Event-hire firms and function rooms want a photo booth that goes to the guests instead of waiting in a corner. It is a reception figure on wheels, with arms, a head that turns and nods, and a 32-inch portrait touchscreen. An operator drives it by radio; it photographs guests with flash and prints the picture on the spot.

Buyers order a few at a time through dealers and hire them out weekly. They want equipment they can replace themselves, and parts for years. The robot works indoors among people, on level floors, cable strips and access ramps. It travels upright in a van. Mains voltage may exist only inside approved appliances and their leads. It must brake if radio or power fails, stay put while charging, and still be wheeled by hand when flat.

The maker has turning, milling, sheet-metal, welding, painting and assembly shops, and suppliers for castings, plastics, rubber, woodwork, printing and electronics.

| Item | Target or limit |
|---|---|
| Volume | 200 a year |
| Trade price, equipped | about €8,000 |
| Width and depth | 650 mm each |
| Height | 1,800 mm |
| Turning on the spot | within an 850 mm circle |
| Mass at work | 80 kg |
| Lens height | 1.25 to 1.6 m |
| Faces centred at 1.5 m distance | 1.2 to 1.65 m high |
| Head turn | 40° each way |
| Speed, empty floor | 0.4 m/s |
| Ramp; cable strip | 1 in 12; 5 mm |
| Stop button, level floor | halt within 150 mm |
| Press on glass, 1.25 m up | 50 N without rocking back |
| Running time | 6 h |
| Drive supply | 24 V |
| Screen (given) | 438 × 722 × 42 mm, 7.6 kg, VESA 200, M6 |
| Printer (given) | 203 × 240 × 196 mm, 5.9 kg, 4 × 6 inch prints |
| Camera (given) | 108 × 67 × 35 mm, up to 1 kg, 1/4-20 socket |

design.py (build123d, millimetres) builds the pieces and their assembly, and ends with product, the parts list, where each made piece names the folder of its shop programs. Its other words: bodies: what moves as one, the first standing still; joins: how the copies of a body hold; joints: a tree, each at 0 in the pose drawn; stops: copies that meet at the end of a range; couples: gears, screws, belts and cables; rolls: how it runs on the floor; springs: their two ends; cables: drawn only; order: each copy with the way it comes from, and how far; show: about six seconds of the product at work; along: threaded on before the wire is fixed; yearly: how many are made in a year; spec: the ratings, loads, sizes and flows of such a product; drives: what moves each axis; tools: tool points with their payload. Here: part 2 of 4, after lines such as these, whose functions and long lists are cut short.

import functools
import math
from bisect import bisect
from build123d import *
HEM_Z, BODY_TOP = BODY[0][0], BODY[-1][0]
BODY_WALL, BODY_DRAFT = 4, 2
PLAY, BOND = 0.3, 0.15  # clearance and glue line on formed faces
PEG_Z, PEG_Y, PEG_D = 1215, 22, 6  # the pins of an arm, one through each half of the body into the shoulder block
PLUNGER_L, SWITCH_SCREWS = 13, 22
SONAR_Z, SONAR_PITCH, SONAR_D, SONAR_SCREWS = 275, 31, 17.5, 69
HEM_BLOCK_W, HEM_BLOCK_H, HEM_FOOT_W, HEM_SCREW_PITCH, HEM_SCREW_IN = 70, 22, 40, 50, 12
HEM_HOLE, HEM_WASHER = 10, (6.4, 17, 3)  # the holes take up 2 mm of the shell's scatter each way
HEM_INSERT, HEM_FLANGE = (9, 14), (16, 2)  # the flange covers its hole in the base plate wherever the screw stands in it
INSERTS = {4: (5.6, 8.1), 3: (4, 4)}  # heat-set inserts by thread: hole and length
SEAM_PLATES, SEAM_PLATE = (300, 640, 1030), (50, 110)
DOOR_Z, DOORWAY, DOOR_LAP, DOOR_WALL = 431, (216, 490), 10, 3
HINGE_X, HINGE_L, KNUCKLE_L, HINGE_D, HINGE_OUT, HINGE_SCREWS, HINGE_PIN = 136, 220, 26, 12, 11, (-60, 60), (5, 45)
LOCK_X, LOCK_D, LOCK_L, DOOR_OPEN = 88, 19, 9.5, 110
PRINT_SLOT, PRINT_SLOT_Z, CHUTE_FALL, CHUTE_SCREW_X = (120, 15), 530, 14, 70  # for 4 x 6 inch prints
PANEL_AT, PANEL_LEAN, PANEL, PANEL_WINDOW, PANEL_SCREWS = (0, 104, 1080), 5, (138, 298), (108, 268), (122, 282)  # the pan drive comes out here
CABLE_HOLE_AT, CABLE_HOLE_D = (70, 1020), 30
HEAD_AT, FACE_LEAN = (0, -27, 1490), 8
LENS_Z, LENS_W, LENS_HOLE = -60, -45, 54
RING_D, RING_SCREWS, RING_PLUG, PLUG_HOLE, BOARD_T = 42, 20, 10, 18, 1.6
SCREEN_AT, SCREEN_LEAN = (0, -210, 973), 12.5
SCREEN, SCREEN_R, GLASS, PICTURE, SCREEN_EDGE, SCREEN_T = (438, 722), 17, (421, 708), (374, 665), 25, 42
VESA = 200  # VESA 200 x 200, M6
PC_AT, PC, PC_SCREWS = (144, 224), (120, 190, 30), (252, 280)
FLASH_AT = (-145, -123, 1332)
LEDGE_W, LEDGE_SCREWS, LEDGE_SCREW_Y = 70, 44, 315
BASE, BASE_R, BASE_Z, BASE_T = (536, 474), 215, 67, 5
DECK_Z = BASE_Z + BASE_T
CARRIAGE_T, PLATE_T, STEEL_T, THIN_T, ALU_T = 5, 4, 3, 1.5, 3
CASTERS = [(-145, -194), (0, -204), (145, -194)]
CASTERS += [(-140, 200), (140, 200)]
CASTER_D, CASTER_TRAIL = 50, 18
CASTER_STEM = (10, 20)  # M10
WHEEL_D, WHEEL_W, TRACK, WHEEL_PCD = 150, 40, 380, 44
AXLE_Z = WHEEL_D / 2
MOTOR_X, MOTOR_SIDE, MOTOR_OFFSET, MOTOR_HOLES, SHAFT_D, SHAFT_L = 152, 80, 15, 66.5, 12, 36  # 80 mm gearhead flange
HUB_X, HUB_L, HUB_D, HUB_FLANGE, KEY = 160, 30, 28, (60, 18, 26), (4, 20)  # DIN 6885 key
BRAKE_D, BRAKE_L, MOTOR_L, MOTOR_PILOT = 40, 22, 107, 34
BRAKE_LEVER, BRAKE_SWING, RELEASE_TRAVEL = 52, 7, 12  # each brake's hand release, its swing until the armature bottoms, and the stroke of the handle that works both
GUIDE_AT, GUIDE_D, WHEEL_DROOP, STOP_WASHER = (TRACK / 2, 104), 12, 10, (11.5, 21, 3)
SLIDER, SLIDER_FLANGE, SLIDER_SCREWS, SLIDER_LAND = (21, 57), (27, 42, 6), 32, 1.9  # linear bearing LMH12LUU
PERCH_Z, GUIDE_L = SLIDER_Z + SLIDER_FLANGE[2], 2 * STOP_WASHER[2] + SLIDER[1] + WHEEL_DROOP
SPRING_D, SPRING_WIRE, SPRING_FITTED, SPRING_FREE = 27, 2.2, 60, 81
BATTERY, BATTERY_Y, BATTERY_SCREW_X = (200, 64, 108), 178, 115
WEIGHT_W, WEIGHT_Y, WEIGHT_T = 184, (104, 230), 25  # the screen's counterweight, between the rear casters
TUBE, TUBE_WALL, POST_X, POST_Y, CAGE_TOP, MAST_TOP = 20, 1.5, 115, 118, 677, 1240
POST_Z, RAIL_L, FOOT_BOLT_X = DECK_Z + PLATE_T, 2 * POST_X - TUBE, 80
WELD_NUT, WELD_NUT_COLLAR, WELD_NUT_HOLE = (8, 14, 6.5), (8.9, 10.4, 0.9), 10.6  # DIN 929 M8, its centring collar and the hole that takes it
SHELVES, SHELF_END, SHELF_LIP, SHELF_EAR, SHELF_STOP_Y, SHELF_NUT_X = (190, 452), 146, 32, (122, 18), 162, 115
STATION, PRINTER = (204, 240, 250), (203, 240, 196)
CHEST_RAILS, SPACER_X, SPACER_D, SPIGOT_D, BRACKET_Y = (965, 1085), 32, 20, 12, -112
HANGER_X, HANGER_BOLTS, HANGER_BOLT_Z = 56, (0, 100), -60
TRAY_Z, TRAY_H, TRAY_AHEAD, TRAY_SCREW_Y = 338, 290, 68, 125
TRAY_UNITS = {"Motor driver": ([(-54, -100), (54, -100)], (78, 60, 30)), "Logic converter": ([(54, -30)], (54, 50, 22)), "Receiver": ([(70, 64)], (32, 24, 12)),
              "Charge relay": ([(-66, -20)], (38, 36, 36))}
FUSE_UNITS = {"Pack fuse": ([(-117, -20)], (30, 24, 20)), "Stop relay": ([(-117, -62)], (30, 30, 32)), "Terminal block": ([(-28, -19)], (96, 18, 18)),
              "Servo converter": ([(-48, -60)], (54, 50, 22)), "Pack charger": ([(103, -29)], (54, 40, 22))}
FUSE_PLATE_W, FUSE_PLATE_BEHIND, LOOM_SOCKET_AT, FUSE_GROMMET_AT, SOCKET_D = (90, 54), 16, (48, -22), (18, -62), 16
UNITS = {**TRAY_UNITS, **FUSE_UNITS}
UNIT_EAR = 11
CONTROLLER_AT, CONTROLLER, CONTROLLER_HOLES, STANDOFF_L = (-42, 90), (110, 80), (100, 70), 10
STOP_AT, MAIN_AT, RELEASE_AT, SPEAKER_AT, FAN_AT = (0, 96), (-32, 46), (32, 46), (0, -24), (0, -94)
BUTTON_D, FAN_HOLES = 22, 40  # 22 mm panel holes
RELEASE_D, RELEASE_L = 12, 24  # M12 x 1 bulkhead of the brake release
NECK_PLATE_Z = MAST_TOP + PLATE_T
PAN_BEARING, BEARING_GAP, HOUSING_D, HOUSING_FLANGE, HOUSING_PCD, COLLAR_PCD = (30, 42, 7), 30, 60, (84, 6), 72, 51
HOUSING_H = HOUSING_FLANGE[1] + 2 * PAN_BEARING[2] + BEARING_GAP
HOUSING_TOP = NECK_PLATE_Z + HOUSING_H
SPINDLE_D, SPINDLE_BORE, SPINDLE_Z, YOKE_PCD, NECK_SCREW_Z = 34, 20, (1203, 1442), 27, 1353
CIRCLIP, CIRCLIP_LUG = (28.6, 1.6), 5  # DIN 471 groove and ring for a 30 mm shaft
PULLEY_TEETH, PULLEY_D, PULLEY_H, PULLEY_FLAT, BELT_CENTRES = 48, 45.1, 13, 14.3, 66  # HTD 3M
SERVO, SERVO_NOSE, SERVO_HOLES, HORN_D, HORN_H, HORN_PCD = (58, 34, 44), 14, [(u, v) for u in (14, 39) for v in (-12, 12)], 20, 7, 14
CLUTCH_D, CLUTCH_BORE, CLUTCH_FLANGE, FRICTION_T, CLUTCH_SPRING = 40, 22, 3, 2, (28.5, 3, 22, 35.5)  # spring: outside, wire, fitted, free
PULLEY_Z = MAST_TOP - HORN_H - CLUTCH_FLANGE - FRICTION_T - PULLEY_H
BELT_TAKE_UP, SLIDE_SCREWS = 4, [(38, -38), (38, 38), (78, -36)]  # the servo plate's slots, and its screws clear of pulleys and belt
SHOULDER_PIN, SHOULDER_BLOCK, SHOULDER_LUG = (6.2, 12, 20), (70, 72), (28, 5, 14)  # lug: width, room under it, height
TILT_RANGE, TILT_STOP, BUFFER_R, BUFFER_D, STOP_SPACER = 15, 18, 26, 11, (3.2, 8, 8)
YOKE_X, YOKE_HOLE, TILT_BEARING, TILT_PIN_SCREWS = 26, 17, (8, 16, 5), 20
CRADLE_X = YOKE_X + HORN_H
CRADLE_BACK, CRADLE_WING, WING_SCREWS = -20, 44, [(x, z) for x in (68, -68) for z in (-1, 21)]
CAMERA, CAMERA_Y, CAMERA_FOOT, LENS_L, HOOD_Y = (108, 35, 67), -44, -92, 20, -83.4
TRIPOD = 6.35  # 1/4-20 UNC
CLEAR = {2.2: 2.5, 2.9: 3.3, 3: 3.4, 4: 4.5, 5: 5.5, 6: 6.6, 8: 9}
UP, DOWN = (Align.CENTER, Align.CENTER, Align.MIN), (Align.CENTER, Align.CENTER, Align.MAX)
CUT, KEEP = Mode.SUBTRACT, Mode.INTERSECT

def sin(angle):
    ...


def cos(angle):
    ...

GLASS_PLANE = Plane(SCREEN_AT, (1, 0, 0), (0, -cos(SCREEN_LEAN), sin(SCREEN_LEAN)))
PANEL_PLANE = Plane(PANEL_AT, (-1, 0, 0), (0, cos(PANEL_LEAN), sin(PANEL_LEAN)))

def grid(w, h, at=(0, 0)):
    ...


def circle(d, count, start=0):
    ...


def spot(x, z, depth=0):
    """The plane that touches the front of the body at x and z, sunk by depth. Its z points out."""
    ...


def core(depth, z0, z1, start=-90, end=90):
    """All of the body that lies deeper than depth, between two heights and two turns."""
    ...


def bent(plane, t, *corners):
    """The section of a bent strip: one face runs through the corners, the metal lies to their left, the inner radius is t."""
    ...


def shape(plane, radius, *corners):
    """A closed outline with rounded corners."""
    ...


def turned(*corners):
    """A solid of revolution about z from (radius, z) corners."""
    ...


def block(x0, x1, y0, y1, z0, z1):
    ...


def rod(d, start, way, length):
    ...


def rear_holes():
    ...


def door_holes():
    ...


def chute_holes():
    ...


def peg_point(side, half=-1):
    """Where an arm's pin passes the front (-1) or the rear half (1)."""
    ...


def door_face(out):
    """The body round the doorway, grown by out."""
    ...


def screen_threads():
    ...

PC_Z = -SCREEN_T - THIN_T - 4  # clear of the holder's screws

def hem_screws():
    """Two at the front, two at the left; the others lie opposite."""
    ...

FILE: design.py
def hem_block(blank, foot, turn, screws):
    """Its foot ends flush with the hem, so that block and shell stand on the same bonding table."""
    seats = [(HEM_INSERT[0] - 0.08, HEM_INSERT[1] + 1.5), (HEM_FLANGE[0] + 0.4, HEM_FLANGE[1])]
    with BuildPart() as p:
        add([blank, foot])
        add(core(BODY_WALL + BOND, HEM_Z - 4, DECK_Z + HEM_BLOCK_H + 10, turn - 30, turn + 30), mode=KEEP)
        add([rod(d, (x, y, DECK_Z), (0, 0, 1), deep) for x, y in screws for d, deep in seats], mode=CUT)
    return p.part


def make_hem_insert():
    """Its knurled shank is melted into the block. The screw draws its flange against the base plate, so that the preload stays in metal."""
    (d, length), (flange, t) = HEM_INSERT, HEM_FLANGE
    return turned((3, 0), (flange / 2, 0), (flange / 2, -t), (d / 2, -t), (d / 2, 0.5 - length), (d / 2 - 0.5, -length), (3, -length))


HEM_FOOT_OUT = 2.6  # from the base plate's edge, past the floor light


def make_hem_block_front():
    screws, w, foot = hem_screws()[0], HEM_BLOCK_W / 2, HEM_FOOT_W / 2
    return hem_block(block(-w, w, -300, screws[0][1] + 10, DECK_Z, DECK_Z + HEM_BLOCK_H), block(-foot, foot, -300, -BASE[1] / 2 - HEM_FOOT_OUT, HEM_Z, DECK_Z), 0, screws)


def make_hem_block_side():
    screws, w, foot = hem_screws()[1], HEM_BLOCK_W / 2, HEM_FOOT_W / 2
    return hem_block(block(screws[0][0] - 10, 300, -w, w, DECK_Z, DECK_Z + HEM_BLOCK_H), block(BASE[0] / 2 + HEM_FOOT_OUT, 300, -foot, foot, HEM_Z, DECK_Z), 90, screws)


def make_shoulder_block():
    """Laps the seam, and takes the arm's two pins. Its lug comes down over the pin on the mast: that centres the neck in the collar, and leaves the shell free to grow."""
    (w, h), (lug, room, height), r = SHOULDER_BLOCK, SHOULDER_LUG, SHOULDER_PIN[1] / 2 + 0.25
    low = NECK_PLATE_Z + room
    inside = lambda depth: core(BODY_WALL + BOND + depth, PEG_Z - 30, PEG_Z + h, 50, 130)
    with BuildPart() as p:
        with BuildSketch(Plane.YZ.offset(100)):
            with Locations((0, PEG_Z - 18 + h / 2)):
                RectangleRounded(w, h, 10)
        extrude(amount=100)
        add(inside(3), mode=CUT)
        add(block(POST_X - 13, 200, -lug / 2, lug / 2, low, low + height))
        add(inside(0), mode=KEEP)
        add(Pos(POST_X, 0, low) * turned((0, 0), (r + 3.5, 0), (r, 5), (r, height), (0, height)), mode=CUT)
        add([rod(PEG_D + 0.3, peg_point(1, half), (-1, 0, 0), 12) for half in (-1, 1)], mode=CUT)
    return p.part


def seam_plate(z):
    """Laps the seam between the two halves from inside."""
    with BuildPart() as p:
        with BuildSketch(Plane.YZ.offset(100)):
            with Locations((0, z)):
                RectangleRounded(*SEAM_PLATE, 10)
        extrude(amount=200)
        add(core(BODY_WALL + BOND, z - 70, z + 70, 60, 120), mode=KEEP)
        add(core(BODY_WALL + BOND + 3, z - 70, z + 70, 60, 120), mode=CUT)
    return p.part


def make_seam_plate_low():
    return seam_plate(SEAM_PLATES[0])


def make_seam_plate_middle():
    return seam_plate(SEAM_PLATES[1])


def make_seam_plate_high():
    return seam_plate(SEAM_PLATES[2])


def hinge_plane():
    """z is the door's axis, x points away from the door, y into the body."""
    low, high = (spot(HINGE_X, DOOR_Z + z, -HINGE_OUT).origin for z in (-HINGE_L / 2, HINGE_L / 2))
    way = (high - low).normalized()
    return Plane((low + high) / 2, way.cross(spot(HINGE_X, DOOR_Z).z_dir), way)


def make_body_leaf():
    hinge, r, half = hinge_plane(), HINGE_D / 2, HINGE_L / 2
    stop = [(2 * sin(DOOR_OPEN) - s * cos(DOOR_OPEN), -2 * cos(DOOR_OPEN) - s * sin(DOOR_OPEN)) for s in (r + 1, r + 7)]
    with BuildPart() as p:
        add(hinge * block(r + 1, 27, 1, 30, -half, half))
        for z in (-half, half - KNUCKLE_L):
            add([hinge * rod(HINGE_D, (0, 0, z), (0, 0, 1), KNUCKLE_L), hinge * block(0, 14, -3, 5, z, z + KNUCKLE_L)])
        extrude(shape(hinge, 0, *stop, (10, stop[1][1]), (17, 2), (r + 1, 2), (r + 1, -3)), 20, both=True)
        add(core(-BOND, DOOR_Z - half - 20, DOOR_Z + half + 20, 5, 70), mode=CUT)
        add(hinge * rod(HINGE_PIN[0] + 0.15, (0, 0, -half), (0, 0, 1), HINGE_L), mode=CUT)
        add([rod(2.3, at.offset(-1).origin, at.z_dir, 7.5) for at, _ in rear_holes()[:2]], mode=CUT)
    return p.part


def make_door_leaf():
    hinge, half = hinge_plane(), HINGE_L / 2 - KNUCKLE_L - 0.4
    with BuildPart() as p:
        add([hinge * block(-47, -24, -2, 30, -half, half), hinge * block(-30, 0, -2, 4, -half, half)])
        add(hinge * rod(HINGE_D, (0, 0, -half), (0, 0, 1), 2 * half))
        add(door_face(PLAY + DOOR_WALL + BOND), mode=CUT)
        add([hinge * rod(HINGE_PIN[0] + 0.4, (0, 0, side * half), (0, 0, -side), HINGE_PIN[1] - KNUCKLE_L + 3) for side in (-1, 1)], mode=CUT)
        add([rod(2.3, at.offset(-1).origin, at.z_dir, 8.5) for at, _ in door_holes()[1:]], mode=CUT)
    return p.part


def make_chute():
    """Leads a print from the printer's mouth down to the slot in the door."""
    mouth, foot = Plane((0, -SHELF_STOP_Y - 8, PRINT_SLOT_Z + CHUTE_FALL), (1, 0, 0), (0, -1, 0)), spot(0, PRINT_SLOT_Z).origin
    way = foot - mouth.origin
    with BuildPart() as p:
        with BuildSketch(Plane.XZ.offset(170)):
            with Locations((0, PRINT_SLOT_Z)):
                RectangleRounded(PRINT_SLOT[0] + 36, PRINT_SLOT[1] + 14, 8)
        extrude(amount=70)
        add(door_face(-3), mode=CUT)
        with BuildSketch(mouth):
            RectangleRounded(PRINT_SLOT[0] + 5, PRINT_SLOT[1] + 5, 4)
        extrude(amount=way.length + 10, dir=way.normalized())
        add([rod(7.5, at.origin, -at.z_dir, 12) for at, _ in chute_holes()])
        add(door_face(BOND), mode=KEEP)
        add([rod(2.3, at.origin, -at.z_dir, 11) for at, _ in chute_holes()], mode=CUT)
        with BuildSketch(mouth):
            RectangleRounded(*PRINT_SLOT, 2)
        extrude(amount=way.length + 20, dir=way.normalized(), mode=CUT)
    return p.part


def make_panel_frame():
    with BuildPart() as p:
        with BuildSketch():
            RectangleRounded(PANEL[0] + 6, PANEL[1] + 6, 16)
            RectangleRounded(*PANEL_WINDOW, 12, mode=CUT)
        extrude(amount=-35)
        add(PANEL_PLANE.location.inverse() * core(-BOND, PANEL_AT[2] - PANEL[1] / 2 - 20, PANEL_AT[2] + PANEL[1] / 2 + 20, 120, 240), mode=CUT)
        add([rod(INSERTS[4][0], (x, y, 0), (0, 0, -1), INSERTS[4][1] + 1.2) for x, y in grid(*PANEL_SCREWS)], mode=CUT)
    return p.part


def make_switch_panel():
    with BuildPart() as p:
        with BuildSketch():
            RectangleRounded(*PANEL, 13)
            with Locations(*grid(*PANEL_SCREWS)):
                Circle(CLEAR[4] / 2, mode=CUT)
            for at, d in ((STOP_AT, BUTTON_D), (MAIN_AT, BUTTON_D), (RELEASE_AT, RELEASE_D)):
                with Locations(at):
                    Circle(d / 2 + 0.15, mode=CUT)
            for at in (SPEAKER_AT, FAN_AT):
                with Locations(*grid(FAN_HOLES, FAN_HOLES, at)):
                    Circle(CLEAR[3] / 2, mode=CUT)
                for k, length in zip(range(-2, 3), (26, 40, 44, 40, 26)):
                    with Locations((at[0], at[1] + 8 * k)):
                        SlotOverall(length, 4, mode=CUT)
        extrude(amount=ALU_T)
    return p.part


# ================================================================ chassis
def both_ends(points):
    return points + [(-x, -y) for x, y in points]


BATTERY_SCREWS = [(-BATTERY_SCREW_X, BATTERY_Y), (BATTERY_SCREW_X, BATTERY_Y)]
GUIDES = both_ends([(GUIDE_AT[0], -GUIDE_AT[1]), GUIDE_AT])
SLIDER_HOLES = [(0, -SLIDER_SCREWS / 2), (0, SLIDER_SCREWS / 2)]
FOOT_BOLTS = grid(2 * FOOT_BOLT_X, 2 * POST_Y)


def make_base_plate():
    """Each bay is wide enough for its wheel to slide off the hub and drop out, and for the motor to follow it."""
    motor, wheel, step, outer = MOTOR_SIDE / 2 + 10, WHEEL_D / 2 + 5, (TRACK - WHEEL_W) / 2 - 5, (TRACK + WHEEL_W) / 2 + 30
    tail, brake = MOTOR_X - MOTOR_L - 7, BRAKE_D / 2 + 6
    bay = [(tail - BRAKE_L, brake), (tail, brake), (tail, motor), (step, motor), (step, wheel), (outer, wheel)]
    with BuildPart() as p:
        with BuildSketch():
            RectangleRounded(*BASE, BASE_R)
            for points, d in ((BATTERY_SCREWS, 5), (GUIDES, CLEAR[6]), (FOOT_BOLTS, CLEAR[8]), (CASTERS, CASTER_STEM[0] + 0.5), (both_ends(sum(hem_screws(), [])), HEM_HOLE)):
                with Locations(*points):
                    Circle(d / 2, mode=CUT)
        extrude(amount=BASE_T)
        for side in (-1, 1):
            extrude(shape(Plane.XY, 6, *[(side * x, y) for x, y in bay], *[(side * x, -y) for x, y in bay[::-1]]), BASE_T, (0, 0, 1), mode=CUT)
    return p.part


def make_counterweight():
    """Hangs under the base plate on the two rear foot bolts; its notch leaves the hem screws free."""
    half, (front, back), notch = WEIGHT_W / 2, WEIGHT_Y, (HEM_SCREW_PITCH / 2 + 13, BASE[1] / 2 - HEM_SCREW_IN - 13)
    left = [(half, front), (half, back), (notch[0], back), notch]
    with BuildPart() as p:
        extrude(shape(Plane.XY, 8, *left, *[(-x, y) for x, y in left[::-1]]), WEIGHT_T, (0, 0, 1))
        add([rod(CLEAR[8], (x, y, 0), (0, 0, 1), WEIGHT_T) for x, y in FOOT_BOLTS if y > 0], mode=CUT)
    return p.part


def motor_screws():
    return grid(MOTOR_HOLES, MOTOR_HOLES, (0, MOTOR_OFFSET))


def make_carriage():
    """Carries the gearmotor between two perches, each with a linear bearing through it and a spring on it. The pilot's seat is open below."""
    (x, y), half, middle = GUIDE_AT, MOTOR_SIDE / 2 + 4, AXLE_Z + MOTOR_OFFSET
    knee, perch = PERCH_Z + 2 * CARRIAGE_T, SLIDER_FLANGE[1] + 4
    rear = [(half, middle - half), (half, knee), (y + perch / 2, knee), (y + perch / 2, knee + 18), (half, middle + half)]
    with BuildPart() as p:
        extrude(shape(Plane.YZ.offset(MOTOR_X), 0, *rear, *[(-u, z) for u, z in rear[::-1]]), CARRIAGE_T, (1, 0, 0))
        fillet([e for e in p.edges().filter_by(Axis.X) if abs(e.center().Y) < y or e.center().Z > knee + 1], 3)
        for side in (-1, 1):
            extrude(bent(Plane.XZ.offset(-side * y), CARRIAGE_T, (MOTOR_X, knee + 5), (MOTOR_X, PERCH_Z), (x + 17, PERCH_Z)), perch / 2, both=True)
            add([rod(d, (x + u, side * y + v, PERCH_Z), (0, 0, 1), CARRIAGE_T) for d, (u, v) in [(SLIDER[0], (0, 0)), *((4, at) for at in SLIDER_HOLES)]], mode=CUT)
        with BuildSketch(Plane.YZ.offset(MOTOR_X)):
            with Locations((0, AXLE_Z / 2)):
                SlotCenterToCenter(AXLE_Z, MOTOR_PILOT + 0.4, rotation=90)
        extrude(amount=CARRIAGE_T, mode=CUT)
        add([rod(CLEAR[5], (MOTOR_X, u, AXLE_Z + z), (1, 0, 0), CARRIAGE_T) for u, z in motor_screws()], mode=CUT)
    return p.part


SPRING_Z = PERCH_Z + CARRIAGE_T
SPRING_TOP = SPRING_Z + SPRING_FITTED
CAP_SLEEVE, CAP_FLANGE, CAP_BORE = (22, SPRING_TOP - DECK_Z - GUIDE_L), (30, 3), CLEAR[6]


def make_spring():
    # 2.6 N/mm and 55 N. Two of them and the drive's weight press a tyre down with 145 N, and with 93 N at full droop:
    # their push fades as fast as a tilt shifts the robot's weight. Its coils are drawn as a sleeve
    return ring(SPRING_D - 2 * SPRING_WIRE, SPRING_D, SPRING_FITTED)


def make_spring_cap():
    """Seats and centres a spring. On a guide rod, the end of its sleeve backs the carriage's upper stop."""
    (d, length), (flange, t), r = CAP_SLEEVE, CAP_FLANGE, CAP_BORE / 2
    return turned((r, -t), (flange / 2, -t), (flange / 2, 0), (d / 2, 0), (d / 2, length - 0.5), (d / 2 - 0.5, length), (r, length))


HUB_Z = HUB_X - MOTOR_X
WEB_Z, KEYWAY_TO = HUB_Z + HUB_FLANGE[2], SHAFT_D / 2 + 1.8


def make_hub():
    (d, back, front), r, bore = HUB_FLANGE, HUB_D / 2, SHAFT_D / 2
    with BuildPart() as p:
        add(turned((bore, 0), (r - 0.5, 0), (r, 0.5), (r, back), (d / 2, back), (d / 2, front), (r - 0.05, front), (r - 0.05, HUB_L - 0.5), (r - 0.55, HUB_L), (bore, HUB_L)))
        add(block(0, KEYWAY_TO, -KEY[0] / 2, KEY[0] / 2, 0, HUB_L), mode=CUT)
        add([rod(5, (x, y, back), (0, 0, 1), front - back) for x, y in circle(WHEEL_PCD, 4, 45)], mode=CUT)
    return p.part


def make_battery_tray():
    half = BATTERY[1] / 2 + 2 * THIN_T
    with BuildPart() as p:
        extrude(bent(Plane.YZ, THIN_T, (-half, 16), (-half, 0), (half, 0), (half, 16)), BATTERY_SCREW_X + 9, both=True)
        add([rod(CLEAR[5], (x, 0, 0), (0, 0, 1), THIN_T) for x, _ in BATTERY_SCREWS], mode=CUT)
    return p.part


def make_battery_strap():
    half, top, end = BATTERY[0] / 2 + THIN_T, BATTERY[2], BATTERY_SCREW_X + 9
    with BuildPart() as p:
        extrude(bent(Plane.XZ, THIN_T, (-end, 0), (-half, 0), (-half, top), (half, top), (half, 0), (end, 0)), 15, both=True)
        add([rod(CLEAR[5], (x, 0, 0), (0, 0, 1), THIN_T) for x, _ in BATTERY_SCREWS], mode=CUT)
    return p.part


# ================================================================ welded frame
TUBE_R, VENT_D, PILOT_D = 2, 4, 3.3
# Each tube: its length, and its holes as (x, z, diameter, depth from the -y face).
TUBES = {"Post": (CAGE_TOP - POST_Z, [(0, TRAY_Z + side * TRAY_SCREW_Y - POST_Z, PILOT_D, TUBE / 2) for side in (-1, 1)]),
         "Side rail": (2 * POST_Y - TUBE, [(0, POST_Y - TUBE / 2, VENT_D, TUBE / 2)]),
         "Cross rail": (RAIL_L, [(0, RAIL_L / 2, VENT_D, TUBE / 2)]),
         "Chest rail": (RAIL_L, [(0, RAIL_L / 2 + side * SPACER_X, d, deep) for side in (-1, 1) for d, deep in ((CLEAR[6], TUBE), (SPIGOT_D, TUBE / 2))]),
         "Mast": (MAST_TOP - CAGE_TOP, [(0, 60, VENT_D, TUBE / 2)])}


def tube(name):
    length, holes = TUBES[name]
    with BuildPart() as p:
        with BuildSketch():
            RectangleRounded(TUBE, TUBE, TUBE_R)
            RectangleRounded(TUBE - 2 * TUBE_WALL, TUBE - 2 * TUBE_WALL, TUBE_R - TUBE_WALL, mode=CUT)
        extrude(amount=length)
        add([rod(d, (x, -TUBE / 2, z), (0, 1, 0), depth) for x, z, d, depth in holes], mode=CUT)
    return p.part


def make_post():
    return tube("Post")


def make_side_rail():
    return tube("Side rail")


def make_cross_rail():
    return tube("Cross rail")


def make_chest_rail():
    return tube("Chest rail")


def make_mast():
    return tube("Mast")


def make_foot_bar():
    with BuildPart() as p:
        with BuildSketch():
            RectangleRounded(2 * POST_X + 34, 34, 4)
            with Locations((-FOOT_BOLT_X, 0), (FOOT_BOLT_X, 0)):
                Circle(WELD_NUT_HOLE / 2, mode=CUT)
        extrude(amount=PLATE_T)
    return p.part

SHELF_NUTS = [(side * SHELF_NUT_X, SHELF_LIP - SHELF_EAR[1] / 2) for side in (-1, 1)]
SHELF_FRONT, SHELF_LIP_Y = -POST_Y - TUBE / 2 + 5, SHELF_STOP_Y - STATION[1] - 3
MASTS = [(POST_X, 0), (-POST_X, 0)]


def make_shelf():
    """Its floor ends short of the battery; its sides run on, and turn out as ears for the stop."""
    half, lip, (tip, ear) = RAIL_L / 2, SHELF_LIP, SHELF_EAR
    with BuildPart() as p:
        extrude(bent(Plane.XZ.offset(-SHELF_END), THIN_T, (-half, lip), (-half, 0), (half, 0), (half, lip)), SHELF_END - SHELF_FRONT, (0, -1, 0))
        add(block(20 - half, half - 20, SHELF_FRONT, SHELF_LIP_Y + 5, 0, THIN_T), mode=CUT)
        extrude(bent(Plane.YZ, THIN_T, (SHELF_LIP_Y, lip), (SHELF_LIP_Y, 0), (SHELF_LIP_Y + 5, 0)), half - 23, both=True)
        for side in (-1, 1):
            corners = [(side * tip, SHELF_STOP_Y), (side * (half - THIN_T), SHELF_STOP_Y), (side * (half - THIN_T), SHELF_END)]
            extrude(bent(Plane.XY.offset(lip - ear), THIN_T, *corners[::side]), ear, (0, 0, 1))
        add([rod(5.4, (x, SHELF_STOP_Y, z), (0, -1, 0), THIN_T) for x, z in SHELF_NUTS], mode=CUT)
        with BuildSketch():  # air for the appliance
            with Locations((0, (SHELF_LIP_Y + SHELF_END) / 2)):
                with GridLocations(70, 100, 2, 2):
                    RectangleRounded(45, 70, 10)
        extrude(amount=THIN_T, mode=CUT)
    return p.part


def make_shelf_stop():
    """A bar across the shelf's ears."""
    with BuildPart() as p:
        with BuildSketch():
            RectangleRounded(2 * SHELF_EAR[0], SHELF_EAR[1], 3)
            with Locations(*circle(2 * SHELF_NUT_X, 2)):
                Circle(CLEAR[4] / 2 + 0.25, mode=CUT)
        extrude(amount=STEEL_T)
    return p.part


def make_neck_plate():
    """Ties the masts. The pan servo stands up through its window, which has room for the belt's take-up and for the servo's plug."""
    edge, (length, width, _) = POST_X + TUBE / 2 + 1, SERVO
    near, far = BELT_CENTRES - width / 2 - BELT_TAKE_UP, POST_X - TUBE / 2 - 4
    with BuildPart() as p:
        extrude(shape(Plane.XY, 6, (-edge, -16), (-60, -46), (100, -46), (edge, -16), (edge, 16), (105, 52), (20, 52), (-60, 46), (-edge, 16)), PLATE_T, (0, 0, 1))
        with BuildSketch():
            Circle(HOUSING_BORE / 2)
            with Locations(((near + far) / 2, length / 2 - SERVO_NOSE)):
                RectangleRounded(far - near, length + 2, 4)
            for points, d in ((circle(HOUSING_PCD, 4, 45) + SLIDE_SCREWS, 4), (MASTS, 6)):
                with Locations(*points):
                    Circle(d / 2)
        extrude(amount=PLATE_T, mode=CUT)
    return p.part


def make_servo_plate():
    """Hangs under the neck plate with the pan servo and its pulley. It slides in its slots to tension the belt, and comes out downward."""
    with BuildPart() as p:
        extrude(shape(Plane.XY, 5, (27, -46), (89, -46), (89, 20), (85, 47), (27, 47)), ALU_T, (0, 0, 1))
        with BuildSketch():
            with Locations((BELT_CENTRES, 0)):
                Circle(HORN_D / 2 + 0.5)
                with Locations(*[(v, u) for u, v in SERVO_HOLES]):
                    Circle(CLEAR[3] / 2)
            with Locations(*SLIDE_SCREWS):
                SlotCenterToCenter(2 * BELT_TAKE_UP, CLEAR[4])
        extrude(amount=ALU_T, mode=CUT)
    return p.part


def unit_screws(group):
    return [(x + side * (size[0] + UNIT_EAR) / 2, y) for places, size in group.values() for x, y in places for side in (-1, 1)]


def make_fuse_plate():
    """Its flange is screwed to the outside of the right rear post."""
    half, (low, high), deep = TRAY_H / 2, FUSE_PLATE_W, FUSE_PLATE_BEHIND + TUBE / 2
    with BuildPart() as p:
        extrude(bent(Plane.YZ, ALU_T, (0, -deep), (0, ALU_T), (-low - 5, ALU_T)), half + 5, both=True)
        extrude(shape(Plane.XY, 6, (-half, 10), (-half, -low), (45, -low), (half, -high), (half, 10)), 40, both=True, mode=KEEP)
        add([rod(4.8, (side * TRAY_SCREW_Y, 0, -FUSE_PLATE_BEHIND), (0, -1, 0), ALU_T) for side in (-1, 1)], mode=CUT)
        with BuildSketch():
            for points, d in ((unit_screws(FUSE_UNITS), 3), ([LOOM_SOCKET_AT], SOCKET_D + 0.3), ([FUSE_GROMMET_AT], CABLE_HOLE_D)):
                with Locations(*points):
                    Circle(d / 2)
        extrude(amount=ALU_T, mode=CUT)
    return p.part


TRAY_X = POST_X + TUBE / 2 + ALU_T


def make_tray():
    deep = TRAY_AHEAD + TUBE / 2
    with BuildPart() as p:
        extrude(bent(Plane.XZ, ALU_T, (-TRAY_X, deep), (-TRAY_X, 0), (TRAY_X, 0), (TRAY_X, deep)), TRAY_H / 2, both=True)
        fillet(p.edges().filter_by(Axis.X).group_by(Axis.Z)[-1], 8)
        add([rod(4.8, (-TRAY_X, side * TRAY_SCREW_Y, TRAY_AHEAD), (1, 0, 0), 2 * TRAY_X) for side in (-1, 1)], mode=CUT)
        with BuildSketch():
            for points, d in ((unit_screws(TRAY_UNITS), 3), (grid(*CONTROLLER_HOLES, CONTROLLER_AT), 4.2)):
                with Locations(*points):
                    Circle(d / 2)
        extrude(amount=ALU_T, mode=CUT)
    return p.part


def make_controller():
    with BuildPart() as p:
        with BuildSketch():
            RectangleRounded(*CONTROLLER, 3)
            with Locations(*grid(*CONTROLLER_HOLES)):
                Circle(1.6, mode=CUT)
        extrude(amount=BOARD_T)
    return p.part


def make_lamp_board():
    with BuildPart() as p:
        with BuildSketch():
            Circle(RING_D / 2)
            with Locations(*circle(RING_SCREWS, 2)):
                Circle(CLEAR[2.2] / 2, mode=CUT)
        extrude(amount=BOARD_T)
    return p.part


# ================================================================ what carries the screen
SPACER_L, SPIGOT_L, SPACER_THREAD = TUBE / 2 - TUBE_WALL - BRACKET_Y, TUBE - TUBE_WALL + 0.3, 17
SPACERS = [(side * SPACER_X, z) for z in CHEST_RAILS for side in (-1, 1)]


SPACER_R, SPIGOT_R = SPACER_D / 2, SPIGOT_D / 2 - 0.1


def make_spacer():
    """Its spigot passes the near wall of the chest rail and is drawn against the far one."""
    r, spigot = SPACER_R, SPIGOT_R
    with BuildPart() as p:
        add(turned((0, 0), (spigot - 0.5, 0), (spigot, 0.5), (spigot, SPIGOT_L), (r, SPIGOT_L), (r, SPACER_L - 0.5), (r - 0.5, SPACER_L), (0, SPACER_L)))
        for z, way in ((0, 1), (SPACER_L, -1)):
            add([rod(6, (0, 0, z), (0, 0, way), SPACER_THREAD), rod(5, (0, 0, z), (0, 0, way), SPACER_THREAD + 3)], mode=CUT)
    return p.part


def on_glass(y, z):
    """Where a point of the screen's frame lies, seen from the side."""
    return tuple(GLASS_PLANE.from_local_coords((0, y, z)))[1:]


def make_screen_bracket():
    low, high = CHEST_RAILS[0] - 20, CHEST_RAILS[1] + 15
    with BuildPart() as p:
        extrude(bent(Plane.XY.offset(low), STEEL_T, (HANGER_X, -190), (HANGER_X, BRACKET_Y), (-HANGER_X, BRACKET_Y), (-HANGER_X, -190)), high - low, (0, 0, 1))
        split(bisect_by=GLASS_PLANE.offset(-SCREEN_T - 6), keep=Keep.BOTTOM)
        add([rod(CLEAR[6], (x, BRACKET_Y, z), (0, -1, 0), STEEL_T) for x, z in SPACERS], mode=CUT)
        add([rod(8.7, (-HANGER_X, *on_glass(y, HANGER_BOLT_Z)), (1, 0, 0), 2 * HANGER_X) for y in HANGER_BOLTS], mode=CUT)
    return p.part


def make_hanger():
    with BuildPart() as p:
        extrude(bent(Plane.XZ, STEEL_T, (VESA / 2 + 12, -SCREEN_T), (HANGER_X, -SCREEN_T), (HANGER_X, HANGER_BOLT_Z - 11)), VESA / 2 + 13, both=True)
        add([rod(CLEAR[6], (VESA / 2, side * VESA / 2, -SCREEN_T), (0, 0, -1), STEEL_T) for side in (-1, 1)], mode=CUT)
        add([rod(CLEAR[6], (HANGER_X, y, HANGER_BOLT_Z), (1, 0, 0), STEEL_T) for y in (-HANGER_BOLTS[1], *HANGER_BOLTS)], mode=CUT)
    return p.part


def make_computer_holder():
    left, right, deep = PC_AT[0] - PC[0] / 2 - THIN_T, PC_AT[0] + PC[0] / 2 + THIN_T, PC_Z - 19
    with BuildPart() as p:
        extrude(bent(Plane.XZ.offset(PC[1] / 2 - PC_AT[1]), THIN_T, (right, deep), (right, -SCREEN_T), (left, -SCREEN_T), (left, deep)), PC[1] - 30, (0, 1, 0))
        fillet(p.edges().filter_by(Axis.X).group_by(Axis.Z)[0], 4)
        add([rod(CLEAR[3], (left, y, PC_Z - 12), (1, 0, 0), right - left) for y in PC_SCREWS], mode=CUT)
        add([rod(CLEAR[4], (x, y, -SCREEN_T), (0, 0, -1), THIN_T) for d, x, y in screen_threads() if d == 4 and x > 0], mode=CUT)
    return p.part


def make_flash_ledge():
    x, y, top = FLASH_AT
    foot = on_glass(LEDGE_SCREW_Y - 12, -SCREEN_T)
    knee = (foot[0] + (top - ALU_T - foot[1]) * math.tan(math.radians(SCREEN_LEAN)), top - ALU_T)
    with BuildPart() as p:
        extrude(bent(Plane.YZ.offset(x), ALU_T, (y - 18, top - ALU_T), knee, foot), LEDGE_W / 2, both=True)
        fillet(p.edges().filter_by(Axis.Z).group_by(Axis.Y)[0], 10)
        add(rod(CLEAR[6], FLASH_AT, (0, 0, -1), ALU_T), mode=CUT)
        add([GLASS_PLANE * rod(CLEAR[4], (u, v, -SCREEN_T), (0, 0, -1), ALU_T) for d, u, v in screen_threads() if d == 4 and u < 0], mode=CUT)
    return p.part


# ================================================================ pan and tilt
HOUSING_BORE, HOUSING_THREAD = 40, 8
LOWER_BEARING_Z = NECK_PLATE_Z + HOUSING_FLANGE[1]
SET_SCREW_Z = PULLEY_Z - 5.5


def make_neck_housing():
    (flange, t), r, seat = HOUSING_FLANGE, HOUSING_D / 2, PAN_BEARING[1] / 2
    with BuildPart() as p:
        add(turned((HOUSING_BORE / 2, 0), (flange / 2, 0), (flange / 2, t), (r, t), (r, HOUSING_H - 0.5), (r - 0.5, HOUSING_H),
                   (seat + 0.5, HOUSING_H), (seat, HOUSING_H - 0.5), (seat, t), (HOUSING_BORE / 2, t)))
        add([rod(CLEAR[4], (x, y, 0), (0, 0, 1), t) for x, y in circle(HOUSING_PCD, 4, 45)], mode=CUT)
        for x, y in circle(COLLAR_PCD, 3, 30):
            add([rod(3, (x, y, HOUSING_H), (0, 0, -1), HOUSING_THREAD), rod(2.5, (x, y, HOUSING_H), (0, 0, -1), HOUSING_THREAD + 2)], mode=CUT)
    return p.part


SLEEVE_D, INNER_SLEEVE_D = (39, PAN_BEARING[1] - 0.2), (PAN_BEARING[0] + 0.2, 33)


def make_bearing_sleeve():
    return ring(*SLEEVE_D, BEARING_GAP)


def make_inner_sleeve():
    """Stands between the inner rings, so that the lower bearing is pressed home on it and not on its balls."""
    return ring(*INNER_SLEEVE_D, BEARING_GAP)


# The two seats are k5, with a relief between them; the bearings slide over the pulley's seat, and lie between shoulder and circlip.
JOURNAL_D, RELIEF_D, PULLEY_SEAT_D = PAN_BEARING[0] + 0.01, PAN_BEARING[0] - 0.4, PAN_BEARING[0] - 0.04
RELIEF_Z = (LOWER_BEARING_Z + PAN_BEARING[2] + 1, HOUSING_TOP - PAN_BEARING[2] - 1)


def make_spindle():
    (low, top), r, seat, bore = SPINDLE_Z, SPINDLE_D / 2, JOURNAL_D / 2, SPINDLE_BORE / 2
    root, groove, end, relief = CIRCLIP[0] / 2, LOWER_BEARING_Z - CIRCLIP[1], PULLEY_SEAT_D / 2, RELIEF_D / 2
    with BuildPart() as p:
        add(turned((bore, low), (end - 0.5, low), (end, low + 0.5), (end, groove), (root, groove), (root, LOWER_BEARING_Z), (seat, LOWER_BEARING_Z),
                   (seat, RELIEF_Z[0]), (relief, RELIEF_Z[0] + 1), (relief, RELIEF_Z[1] - 1), (seat, RELIEF_Z[1]),
                   (seat, HOUSING_TOP), (r, HOUSING_TOP), (r, top - 0.5), (r - 0.5, top), (bore, top)))
        add(block(-r, r, -r, -PULLEY_FLAT, SET_SCREW_Z - 4, SET_SCREW_Z + 4), mode=CUT)
        add(rod(5, (0, 0, NECK_SCREW_Z), (0, 1, 0), r + 1), mode=CUT)
        for x, y in circle(YOKE_PCD, 4, 45):
            add([rod(3, (x, y, top), (0, 0, -1), HOUSING_THREAD), rod(2.5, (x, y, top), (0, 0, -1), HOUSING_THREAD + 2)], mode=CUT)
    return p.part


# The pan's slip clutch: the servo's pulley runs free on the hub, squeezed between two friction washers.
# Its screw is set on the bench, with threadlocker, to slip at 2 x 0.35 x 224 N x 16 mm = 2.5 N m.
FRICTION_Z = (CLUTCH_FLANGE, CLUTCH_FLANGE + FRICTION_T + PULLEY_H)
CLUTCH_HUB_L, CLUTCH_PLATE_Z, CLUTCH_JOURNAL = FRICTION_Z[1] + FRICTION_T / 2, FRICTION_Z[1] + FRICTION_T, CLUTCH_BORE - 0.08
CLUTCH_CAP_Z = CLUTCH_PLATE_Z + STEEL_T + CLUTCH_SPRING[2]


def make_clutch_hub():
    r, end = CLUTCH_JOURNAL / 2, CLUTCH_HUB_L
    with BuildPart() as p:
        add(turned((3, 0), (CLUTCH_D / 2, 0), (CLUTCH_D / 2, CLUTCH_FLANGE), (r, CLUTCH_FLANGE), (r, end - 0.3), (r - 0.3, end), (3, end)))
        add([rod(CLEAR[3], (x, y, 0), (0, 0, 1), end) for x, y in circle(HORN_PCD, 4, 45)], mode=CUT)
    return p.part


def make_clutch_plate():
    """Its square opening slides on the heads of the hub's four screws, which turn it."""
    side = HORN_PCD * cos(45) + HEADS["ISO4762"][3][0] + 0.5
    with BuildPart() as p:
        with BuildSketch():
            Circle(CLUTCH_D / 2)
            RectangleRounded(side, side, 3, mode=CUT)
        extrude(amount=STEEL_T)
    return p.part


def make_clutch_spring():
    # 16.6 N/mm, 224 N as fitted; its coils are drawn as a sleeve
    d, wire, fitted, _ = CLUTCH_SPRING
    return ring(d - 2 * wire, d, fitted)


YOKE_Z, YOKE_Y, TILT_SEAT = SPINDLE_Z[1] - HEAD_AT[2], -HEAD_AT[1], TILT_BEARING[1] - 0.01


def make_yoke():
    x, front, back = YOKE_X + ALU_T, YOKE_Y - 21, YOKE_Y + 21
    with BuildPart() as p:
        extrude(bent(Plane.XZ, ALU_T, (-x, 25), (-x, YOKE_Z), (x, YOKE_Z), (x, 25)), 60, both=True)
        extrude(shape(Plane.YZ, 6, (front, YOKE_Z - 10), (back, YOKE_Z - 10), (back, 19), (-18, 19), (-18, -11), (front, -33)), 40, both=True, mode=KEEP)
        add([rod(d, (u, YOKE_Y + v, YOKE_Z), (0, 0, 1), ALU_T) for d, (u, v) in [(YOKE_HOLE, (0, 0)), *((CLEAR[3], at) for at in circle(YOKE_PCD, 4, 45))]], mode=CUT)
        add([rod(d, (YOKE_X, y, z), (1, 0, 0), ALU_T) for d, (y, z) in [(HORN_D + 1, (0, 0)), *((CLEAR[3], at) for at in SERVO_HOLES)]], mode=CUT)
        add([rod(d, (-YOKE_X, y, 0), (-1, 0, 0), ALU_T) for d, y in ((TILT_SEAT, 0), (3, BUFFER_R))], mode=CUT)
    return p.part


TILT_PIN_PILOT, TILT_PIN_FLANGE = 10.5, (28, 2.5)


def make_cradle():
    """Hangs the camera ahead of the spindle; its wings carry the head shell, and its arc ends the tilt."""
    x, back, wing, floor = CRADLE_X, CRADLE_BACK, CRADLE_WING + ALU_T, CAMERA_FOOT - ALU_T
    with BuildPart() as p:
        extrude(bent(Plane.XY.offset(-70), ALU_T, (78, wing), (x, wing), (x, back), (-x, back), (-x, wing), (-78, wing)), 105, (0, 0, 1))
        cheek = [(back - 9, -70), (-6, -70), (30, -17), (35, -10), (wing + 6, -10), (wing + 6, 30), (-2, 30), (-15, 17), (-15, -34), (back - 9, -34)]
        extrude(shape(Plane.YZ, 1.5, *cheek), 90, both=True, mode=KEEP)
        extrude(bent(Plane.YZ, ALU_T, (CAMERA_Y - 16, floor), (back, floor), (back, -65)), x - 2 * ALU_T, both=True)
        add(rod(CLEAR[6], (0, CAMERA_Y, floor), (0, 0, 1), ALU_T), mode=CUT)
        add([rod(CLEAR[4], (u, CRADLE_WING, z), (0, 1, 0), ALU_T) for u, z in WING_SCREWS], mode=CUT)
        add([rod(CLEAR[3], (x, y, z), (1, 0, 0), ALU_T) for y, z in circle(HORN_PCD, 4, 45)], mode=CUT)
        add([rod(d, (-x, 0, z), (-1, 0, 0), ALU_T) for d, z in ((TILT_PIN_PILOT, 0), (3, -TILT_PIN_SCREWS / 2), (3, TILT_PIN_SCREWS / 2))], mode=CUT)
        with BuildSketch(Plane.YZ.offset(-x)):
            SlotArc(Edge.make_circle(BUFFER_R, Plane.XY, 0.6 - TILT_STOP, TILT_STOP - 0.6), BUFFER_D + 0.6)
        extrude(amount=-ALU_T, mode=CUT)
    return p.part


TILT_PIN_SHOULDER = CRADLE_X + ALU_T - (YOKE_X + ALU_T + 1)
TILT_PIN_L, TILT_PIN_R = TILT_PIN_SHOULDER + TILT_BEARING[2] + 1, (TILT_PIN_PILOT / 2 - 0.02, TILT_BEARING[0] / 2 - 0.005)


def make_tilt_pin():
    (d, t), (pilot, journal) = TILT_PIN_FLANGE, TILT_PIN_R
    with BuildPart() as p:
        add(turned((0, -t), (d / 2, -t), (d / 2, 0), (pilot, 0), (pilot, TILT_PIN_SHOULDER), (journal, TILT_PIN_SHOULDER), (journal, TILT_PIN_L - 0.5), (journal - 0.5, TILT_PIN_L), (0, TILT_PIN_L)))
        add([rod(CLEAR[3], (0, side * TILT_PIN_SCREWS / 2, -t), (0, 0, 1), t) for side in (-1, 1)], mode=CUT)
    return p.part


SEAL_T = 3


def make_lens_seal():
    """Foam, squeezed between the lens and its hood."""
    return turned((LENS_HOLE / 2 - 3, 0), (LENS_HOLE / 2 + 2.5, 0), (LENS_HOLE / 2 + 2.5, SEAL_T), (LENS_HOLE / 2 - 3, SEAL_T))


# ================================================================ bought units
BRAKE_PIVOT = (0, MOTOR_OFFSET, -MOTOR_L - BRAKE_L / 2)


def make_gearmotor():
    with BuildPart() as p:
        with BuildSketch():
            with Locations((0, MOTOR_OFFSET)):
                RectangleRounded(MOTOR_SIDE, MOTOR_SIDE, 6)
        extrude(amount=-45)
        with BuildSketch(Plane.XY.offset(-45)):
            with Locations((0, MOTOR_OFFSET)):
                RectangleRounded(MOTOR_SIDE - 2, MOTOR_SIDE - 2, 18)
        extrude(amount=45 - MOTOR_L)
        add(rod(BRAKE_D, (0, MOTOR_OFFSET, -MOTOR_L), (0, 0, -1), BRAKE_L))
        add(Pos(*BRAKE_PIVOT) * rod(4, (-BRAKE_D / 2 - 4, 0, 0), (1, 0, 0), BRAKE_D + 8))
        Cylinder(MOTOR_PILOT / 2, 3, align=UP)
        add([rod(15.1, (0, 0, 3), (0, 0, -1), 23), *(rod(5, (x, y, 0), (0, 0, -1), 12) for x, y in motor_screws())], mode=CUT)
    return p.part


def make_brake_lever():
    """The brake's hand release: a stirrup that lifts the armature when its eye is drawn away from the motor. The brake's springs return it."""
    r = BRAKE_D / 2 + 0.2
    with BuildPart() as p:
        extrude(bent(Plane.XY, 3, (-r, -5), (-r, r + 3), (r, r + 3), (r, -5)), 4, both=True)
        add(block(-5, 5, r + 5, BRAKE_LEVER + 5, -1.5, 1.5))
        add([rod(4.1, (-r - 3, 0, 0), (1, 0, 0), 2 * r + 6), rod(2.5, (0, BRAKE_LEVER, -2), (0, 0, 1), 4)], mode=CUT)
    return p.part


def make_release_barrel():
    with BuildPart() as p:
        add(panel_part(RELEASE_D, 12, RELEASE_L, 17, 8))
        add([rod(6.1, (0, 0, -RELEASE_L), (0, 0, 1), RELEASE_L + 8), rod(8.2, (0, 0, 3 - RELEASE_L), (0, 0, 1), RELEASE_TRAVEL + 3)], mode=CUT)
    return p.part


def make_release_handle():
    # the quarter turn that locks it where it stands lies inside the barrel
    with BuildPart() as p:
        add(rod(12, (-22, 0, 28), (1, 0, 0), 44))
        fillet(p.edges().filter_by(GeomType.CIRCLE), 4)
        add([rod(6, (0, 0, -RELEASE_L), (0, 0, 1), RELEASE_L + 28), rod(8, (0, 0, 3 - RELEASE_L), (0, 0, 1), 3)])
    return p.part


KEY_Z = HUB_Z + 4


def make_key():
    with BuildPart() as p:
        with BuildSketch(Plane.YZ.offset(SHAFT_D / 2 - 2.5)):
            with Locations((0, KEY_Z + KEY[1] / 2)):
                SlotOverall(KEY[1], KEY[0], rotation=90)
        extrude(amount=KEY[0])
    return p.part


def make_motor_shaft():
    r = SHAFT_D / 2 - 0.01
    with BuildPart() as p:
        add(turned((0, -20), (7.5, -20), (7.5, HUB_Z), (r, HUB_Z), (r, SHAFT_L - 0.5), (r - 0.5, SHAFT_L), (0, SHAFT_L)))
        add([make_key(), rod(5, (0, 0, SHAFT_L), (0, 0, -1), 14)], mode=CUT)
    return p.part


WHEEL_Z, WEB_T, RIM_R = (TRACK - WHEEL_W) / 2 - MOTOR_X, 5, 58


def make_wheel_rim():
    low, high, r = WHEEL_Z, WHEEL_Z + WHEEL_W, RIM_R - 4
    with BuildPart() as p:
        add(turned((HUB_D / 2, WEB_Z), (r, WEB_Z), (r, low), (RIM_R, low), (RIM_R, high), (r, high), (r, WEB_Z + WEB_T), (HUB_D / 2, WEB_Z + WEB_T)))
        add([rod(CLEAR[5], (x, y, WEB_Z), (0, 0, 1), WEB_T) for x, y in circle(WHEEL_PCD, 4, 45)], mode=CUT)
        add([rod(16, (x, y, WEB_Z), (0, 0, 1), WEB_T) for x, y in circle(82, 6)], mode=CUT)
    return p.part


def make_tyre():
    with BuildPart() as p:
        add(ring(2 * RIM_R, WHEEL_D, WHEEL_W, WHEEL_Z))
        fillet(p.edges().filter_by(GeomType.CIRCLE).sort_by(SortBy.RADIUS)[-2:], 9)
    return p.part


FORK_TOP = BASE_Z - 6


def make_caster_plate():
    """The swivel's upper race, with flats for a spanner and the threaded stem."""
    d, length = CASTER_STEM
    with BuildPart() as p:
        add(turned((0, FORK_TOP - 6), (6, FORK_TOP - 6), (6, FORK_TOP - 4.1), (4, FORK_TOP - 4.1), (4, FORK_TOP), (16, FORK_TOP), (16, FORK_TOP + 3), (0, FORK_TOP + 3)))
        add([hexagon(27, FORK_TOP + 3, 3), rod(d, (0, 0, BASE_Z), (0, 0, 1), length)])
    return p.part


def make_caster_fork():
    axle = CASTER_D / 2
    with BuildPart() as p:
        add(rod(32, (0, 0, FORK_TOP), (0, 0, -1), 4))
        for x in (-12.5, 10.5):
            extrude(shape(Plane.YZ.offset(x), 4, (-12, FORK_TOP - 1), (10, FORK_TOP - 1), (10, FORK_TOP - 14), (5 - CASTER_TRAIL, axle - 7), (-8 - CASTER_TRAIL, axle - 7), (-8 - CASTER_TRAIL, axle + 8)), 2, (1, 0, 0))
        add([rod(6, (-14, -CASTER_TRAIL, axle), (1, 0, 0), 28), *(rod(10, (side * 12.5, -CASTER_TRAIL, axle), (side, 0, 0), 1.5) for side in (-1, 1))])
        add(rod(8.1, (0, 0, FORK_TOP), (0, 0, -1), 4), mode=CUT)
    return p.part


def make_caster_wheel():
    with BuildPart() as p:
        add(ring(6.1, CASTER_D, 19, -9.5))
        fillet(p.edges().filter_by(GeomType.CIRCLE).sort_by(SortBy.RADIUS)[-2:], 5)
        add(ring(6.1, 12, 20.8, -10.4))
    return p.part


GUIDE_THREAD = 16


def make_guide_rod():
    r = GUIDE_D / 2
    with BuildPart() as p:
        add(turned((0, 0), (r - 0.5, 0), (r, 0.5), (r, GUIDE_L - 0.5), (r - 0.5, GUIDE_L), (0, GUIDE_L)))
        add([rod(6, (0, 0, z), (0, 0, way), GUIDE_THREAD) for z, way in ((0, 1), (GUIDE_L, -1))], mode=CUT)
    return p.part


def make_linear_bearing():
    (d, length), (w, across, t) = SLIDER, SLIDER_FLANGE
    with BuildPart() as p:
        with BuildSketch():
            Circle(across / 2)
            Rectangle(w, across, mode=KEEP)
        extrude(amount=t)
        Cylinder(d / 2 - 0.01, length, align=UP)
        Cylinder(GUIDE_D / 2 + 0.02, length, align=UP, mode=CUT)
        add([rod(hole, (x, y, 0), (0, 0, 1), deep) for x, y in SLIDER_HOLES for hole, deep in ((CLEAR[4], t), (7.5, t - SLIDER_LAND))], mode=CUT)
    return p.part


def case(size, radius):
    with BuildPart() as p:
        with BuildSketch():
            RectangleRounded(*size[:2], radius)
        extrude(amount=size[2])
    return p.part


BATTERY_POLES = {"charge": 45, "minus": 68, "plus": 91}  # on its right end, under the power station's way out


def make_battery():
    with BuildPart() as p:
        add(case(BATTERY, 5))
        add([block(-BATTERY[0] / 2 - 5, -BATTERY[0] / 2, -27, -19, z - 8, z + 8) for z in BATTERY_POLES.values()])
    return p.part


def make_power_station():
    with BuildPart() as p:
        add(case(STATION, 12))
        chamfer(p.faces().sort_by(Axis.Z)[-1].edges(), 6)
        add([rod(38, (x, STATION[1] / 2, 150), (0, -1, 0), 12) for x in (-55, 0, 55)], mode=CUT)
        add(block(-40, 40, STATION[1] / 2 - 1, STATION[1] / 2, 190, 225), mode=CUT)
        add([rod(12, (side * 70, STATION[1] / 2, 207), (0, -1, 0), 6) for side in (-1, 1)], mode=CUT)  # charge input and remote switch
        add([block(-60, 60, STATION[1] / 2 - 3, STATION[1] / 2, z, z + 4) for z in range(50, 110, 9)], mode=CUT)
    return p.part


PRINTER_SOCKETS, PRINTER_SOCKET_Z = {"mains": 72, "USB": 44}, 96  # on its back


def make_printer():
    mouth = PRINT_SLOT_Z + CHUTE_FALL - SHELVES[1] - THIN_T
    with BuildPart() as p:
        add(case(PRINTER, 8))
        chamfer(p.faces().sort_by(Axis.Z)[-1].edges(), 4)
        add(block(-58, 58, PRINTER[1] / 2 - 20, PRINTER[1] / 2, mouth - 4, mouth + 4), mode=CUT)
        add(block(-70, 70, PRINTER[1] / 2 - 6, PRINTER[1] / 2, 160, 178), mode=CUT)
        add([block(x - 10, x + 10, -PRINTER[1] / 2, 10 - PRINTER[1] / 2, PRINTER_SOCKET_Z - 8, PRINTER_SOCKET_Z + 8) for x in PRINTER_SOCKETS.values()], mode=CUT)
    return p.part


def make_unit(name):
    """A cased module with two ears and cooling ribs."""
    w, h, deep = UNITS[name][1]
    with BuildPart() as p:
        with BuildSketch():
            RectangleRounded(w + 2 * UNIT_EAR, h, 3)
            with Locations(*circle(w + UNIT_EAR, 2)):
                Circle(CLEAR[3] / 2, mode=CUT)
        extrude(amount=2)
        Box(w, h, deep, align=UP)
        add([block(x - 1.5, x + 1.5, 6 - h / 2, h / 2 - 6, deep - 3, deep) for x in range(6 - w // 2, w // 2 - 3, 7)], mode=CUT)
    return p.part


SONAR_FACE, SONAR_POST = -0.35, -BODY_WALL - 0.7


def make_sonar():
    with BuildPart() as p:
        add(block(-41, 41, -13, 13, -21, -8))
        for side in (-1, 1):
            add([rod(SONAR_D - 1, (side * SONAR_PITCH / 2, 0, -8), (0, 0, 1), 7.2), rod(8, (side * SONAR_SCREWS / 2, 0, -8), (0, 0, 1), 8 + SONAR_POST)])
            add(rod(3, (side * SONAR_SCREWS / 2, 0, SONAR_POST), (0, 0, -1), 8), mode=CUT)
    return p.part


def make_bumper_switch():
    with BuildPart() as p:
        with BuildSketch():
            RectangleRounded(SWITCH_SCREWS + 8, 13, 3)
            with Locations(*circle(SWITCH_SCREWS, 2)):
                Circle(CLEAR[2.2] / 2, mode=CUT)
        extrude(amount=-2)
        add(turned((0, -18), (6, -18), (6, -1), (4.5, -1), (4.5, 8), (2.55, 8), (2.55, -5), (0, -5)))
    return p.part


def make_floor_light():
    with BuildPart() as p:
        with BuildSketch():
            RectangleRounded(BASE[0] + 4.2, BASE[1] + 4.2, BASE_R + 2.1)
            RectangleRounded(BASE[0] + 0.2, BASE[1] + 0.2, BASE_R + 0.1, mode=CUT)
        extrude(amount=8)
    return p.part


def make_servo():
    length, width, height = SERVO
    with BuildPart() as p:
        with BuildSketch():
            with Locations((length / 2 - SERVO_NOSE, 0)):
                RectangleRounded(length, width, 4)
        extrude(amount=-height)
        add([rod(6.1, (0, 0, 0), (0, 0, -1), 8), *(rod(3, (u, v, 0), (0, 0, -1), 7) for u, v in SERVO_HOLES)], mode=CUT)
    return p.part


def make_servo_horn():
    with BuildPart() as p:
        add(turned((0, -8), (3, -8), (3, 0.3), (HORN_D / 2, 0.3), (HORN_D / 2, HORN_H), (0, HORN_H)))
        add([rod(3, (x, y, 0), (0, 0, 1), HORN_H) for x, y in circle(HORN_PCD, 4, 45)], mode=CUT)
    return p.part


PULLEY_HUB = (42, 11)


def pulley():
    with BuildPart() as p:
        with BuildSketch():
            Circle(PULLEY_D / 2)
            with PolarLocations(PULLEY_D / 2 - 0.3, PULLEY_TEETH):
                Circle(0.95, mode=CUT)
        extrude(amount=PULLEY_H)
        add([rod(PULLEY_D + 4, (0, 0, z), (0, 0, 1), 1) for z in (0, PULLEY_H - 1)])
    return p.part


def make_spindle_pulley():
    with BuildPart() as p:
        add(pulley())
        Cylinder(PULLEY_HUB[0] / 2, PULLEY_HUB[1], align=DOWN)
        Cylinder(PAN_BEARING[0] / 2 + 0.02, 40, mode=CUT)
        add(rod(4, (0, 0, SET_SCREW_Z - PULLEY_Z), (0, -1, 0), 30), mode=CUT)
    return p.part


def make_servo_pulley():
    with BuildPart() as p:
        add(pulley())
        Cylinder(CLUTCH_BORE / 2, PULLEY_H, align=UP, mode=CUT)
    return p.part


def make_belt():
    # without its teeth
    with BuildPart() as p:
        with BuildSketch():
            SlotCenterToCenter(BELT_CENTRES, PULLEY_D + 2.6)
            SlotCenterToCenter(BELT_CENTRES, PULLEY_D + 0.04, mode=CUT)
        extrude(amount=9)
    return p.part


def make_inner_ring(bore, outside, width):
    return ring(bore, bore + 0.35 * (outside - bore), width)


def make_outer_ring(bore, outside, width, flange=0):
    """With the balls and seals, which lie back from the faces."""
    seal, lip, r = bore / 2 + 0.175 * (outside - bore) + 0.03, bore / 2 + 0.36 * (outside - bore), outside / 2
    rim = [(r + flange, 0), (r + flange, flange), (r, flange)] if flange else [(r, 0)]
    return turned((seal, 0.3), (lip, 0.3), (lip, 0), *rim, (r, width), (lip, width), (lip, width - 0.3), (seal, width - 0.3))


def make_circlip():
    r = CIRCLIP[0] / 2
    with BuildPart() as p:
        with BuildSketch():
            Circle(r + CIRCLIP_LUG)
            Rectangle(12, 30, align=(Align.CENTER, Align.MIN), mode=KEEP)
            with Locations((0, -0.8)):
                Circle(r + 2.7)
            Circle(r, mode=CUT)
            Rectangle(1.5, 30, align=(Align.CENTER, Align.MIN), mode=CUT)
            with Locations((-3.2, r + 2.3), (3.2, r + 2.3)):
                Circle(1, mode=CUT)
        extrude(amount=1.5)
    return p.part


def make_grommet(grip, d=CABLE_HOLE_D, wall=3):
    r, low = d / 2, -grip
    return turned((r - wall, wall), (r + wall, wall), (r + wall, 0), (r - 0.1, 0), (r - 0.1, low), (r + wall / 2, low), (r - 0.5, low - wall), (r - wall, low - wall))


def make_buffer():
    """Stretched over the steel spacer that ends the tilt."""
    return ring(STOP_SPACER[1] - 0.1, BUFFER_D, STOP_SPACER[2] - 1, 1)


LENS_Y = CAMERA_Y - CAMERA[1] / 2

def make_camera():
    with BuildPart() as p:
        with Locations((0, CAMERA_Y, CAMERA_FOOT)):
            Box(*CAMERA, align=UP)
        fillet(p.edges().filter_by(Axis.Y), 7)
        add(rod(LENS_HOLE + 2, (0, LENS_Y, LENS_Z), (0, -1, 0), LENS_L))
        add([rod(d, (0, LENS_Y - LENS_L, LENS_Z), (0, 1, 0), deep) for d, deep in ((44, 1.5), (34, 3), (22, 5))], mode=CUT)
        add(rod(TRIPOD, (0, CAMERA_Y, CAMERA_FOOT), (0, 0, 1), 7), mode=CUT)  # 1/4-20 UNC tripod socket
    return p.part


def make_stop_button():
    r = BUTTON_D / 2
    with BuildPart() as p:
        add(turned((0, -38), (r - 2, -38), (r - 2, -18), (r, -18), (r, 0), (r + 3, 0), (r + 3, 6), (8, 6), (8, 11), (18, 11), (18, 20), (0, 20)))
        fillet(p.faces().sort_by(Axis.Z)[-1].edges(), 6)
    return p.part


def panel_part(d, thread, length, rim, proud):
    """A round part that a nut holds in the panel."""
    return turned((0, -length), (d / 2 - 0.75, -length), (d / 2 - 0.75, -thread), (d / 2, -thread), (d / 2, 0), (rim / 2, 0), (rim / 2, proud), (0, proud))


def make_socket(pins):
    """A keyed GX16 socket."""
    with BuildPart() as p:
        add(panel_part(SOCKET_D, 9, 15, 19, 6))
        add(rod(12.5, (0, 0, 6), (0, 0, -1), 9), mode=CUT)
        add([rod(1.6, (x, y, -3), (0, 0, 1), 7) for x, y in circle(7, pins)] + [block(-1, 1, 5, 7, -3, 6)])
    return p.part


def square_frame(thick):
    with BuildPart() as p:
        with BuildSketch():
            RectangleRounded(FAN_HOLES + 10, FAN_HOLES + 10, 4)
            with Locations(*grid(FAN_HOLES, FAN_HOLES)):
                Circle(CLEAR[3] / 2, mode=CUT)
        extrude(amount=-thick)
    return p.part


FAN_T, SPEAKER_T = 10, 2


def make_fan():
    with BuildPart() as p:
        add(square_frame(FAN_T))
        add(ring(22, 47, FAN_T, -FAN_T), mode=CUT)
        add([Rot(0, 0, k * 360 / 7) * Rot(35, 0, 0) * block(9, 24, -4, 4, -0.5, 0.5).moved(Pos(0, -FAN_T / 2 * sin(35), -FAN_T / 2 * cos(35))) for k in range(7)])
    return p.part
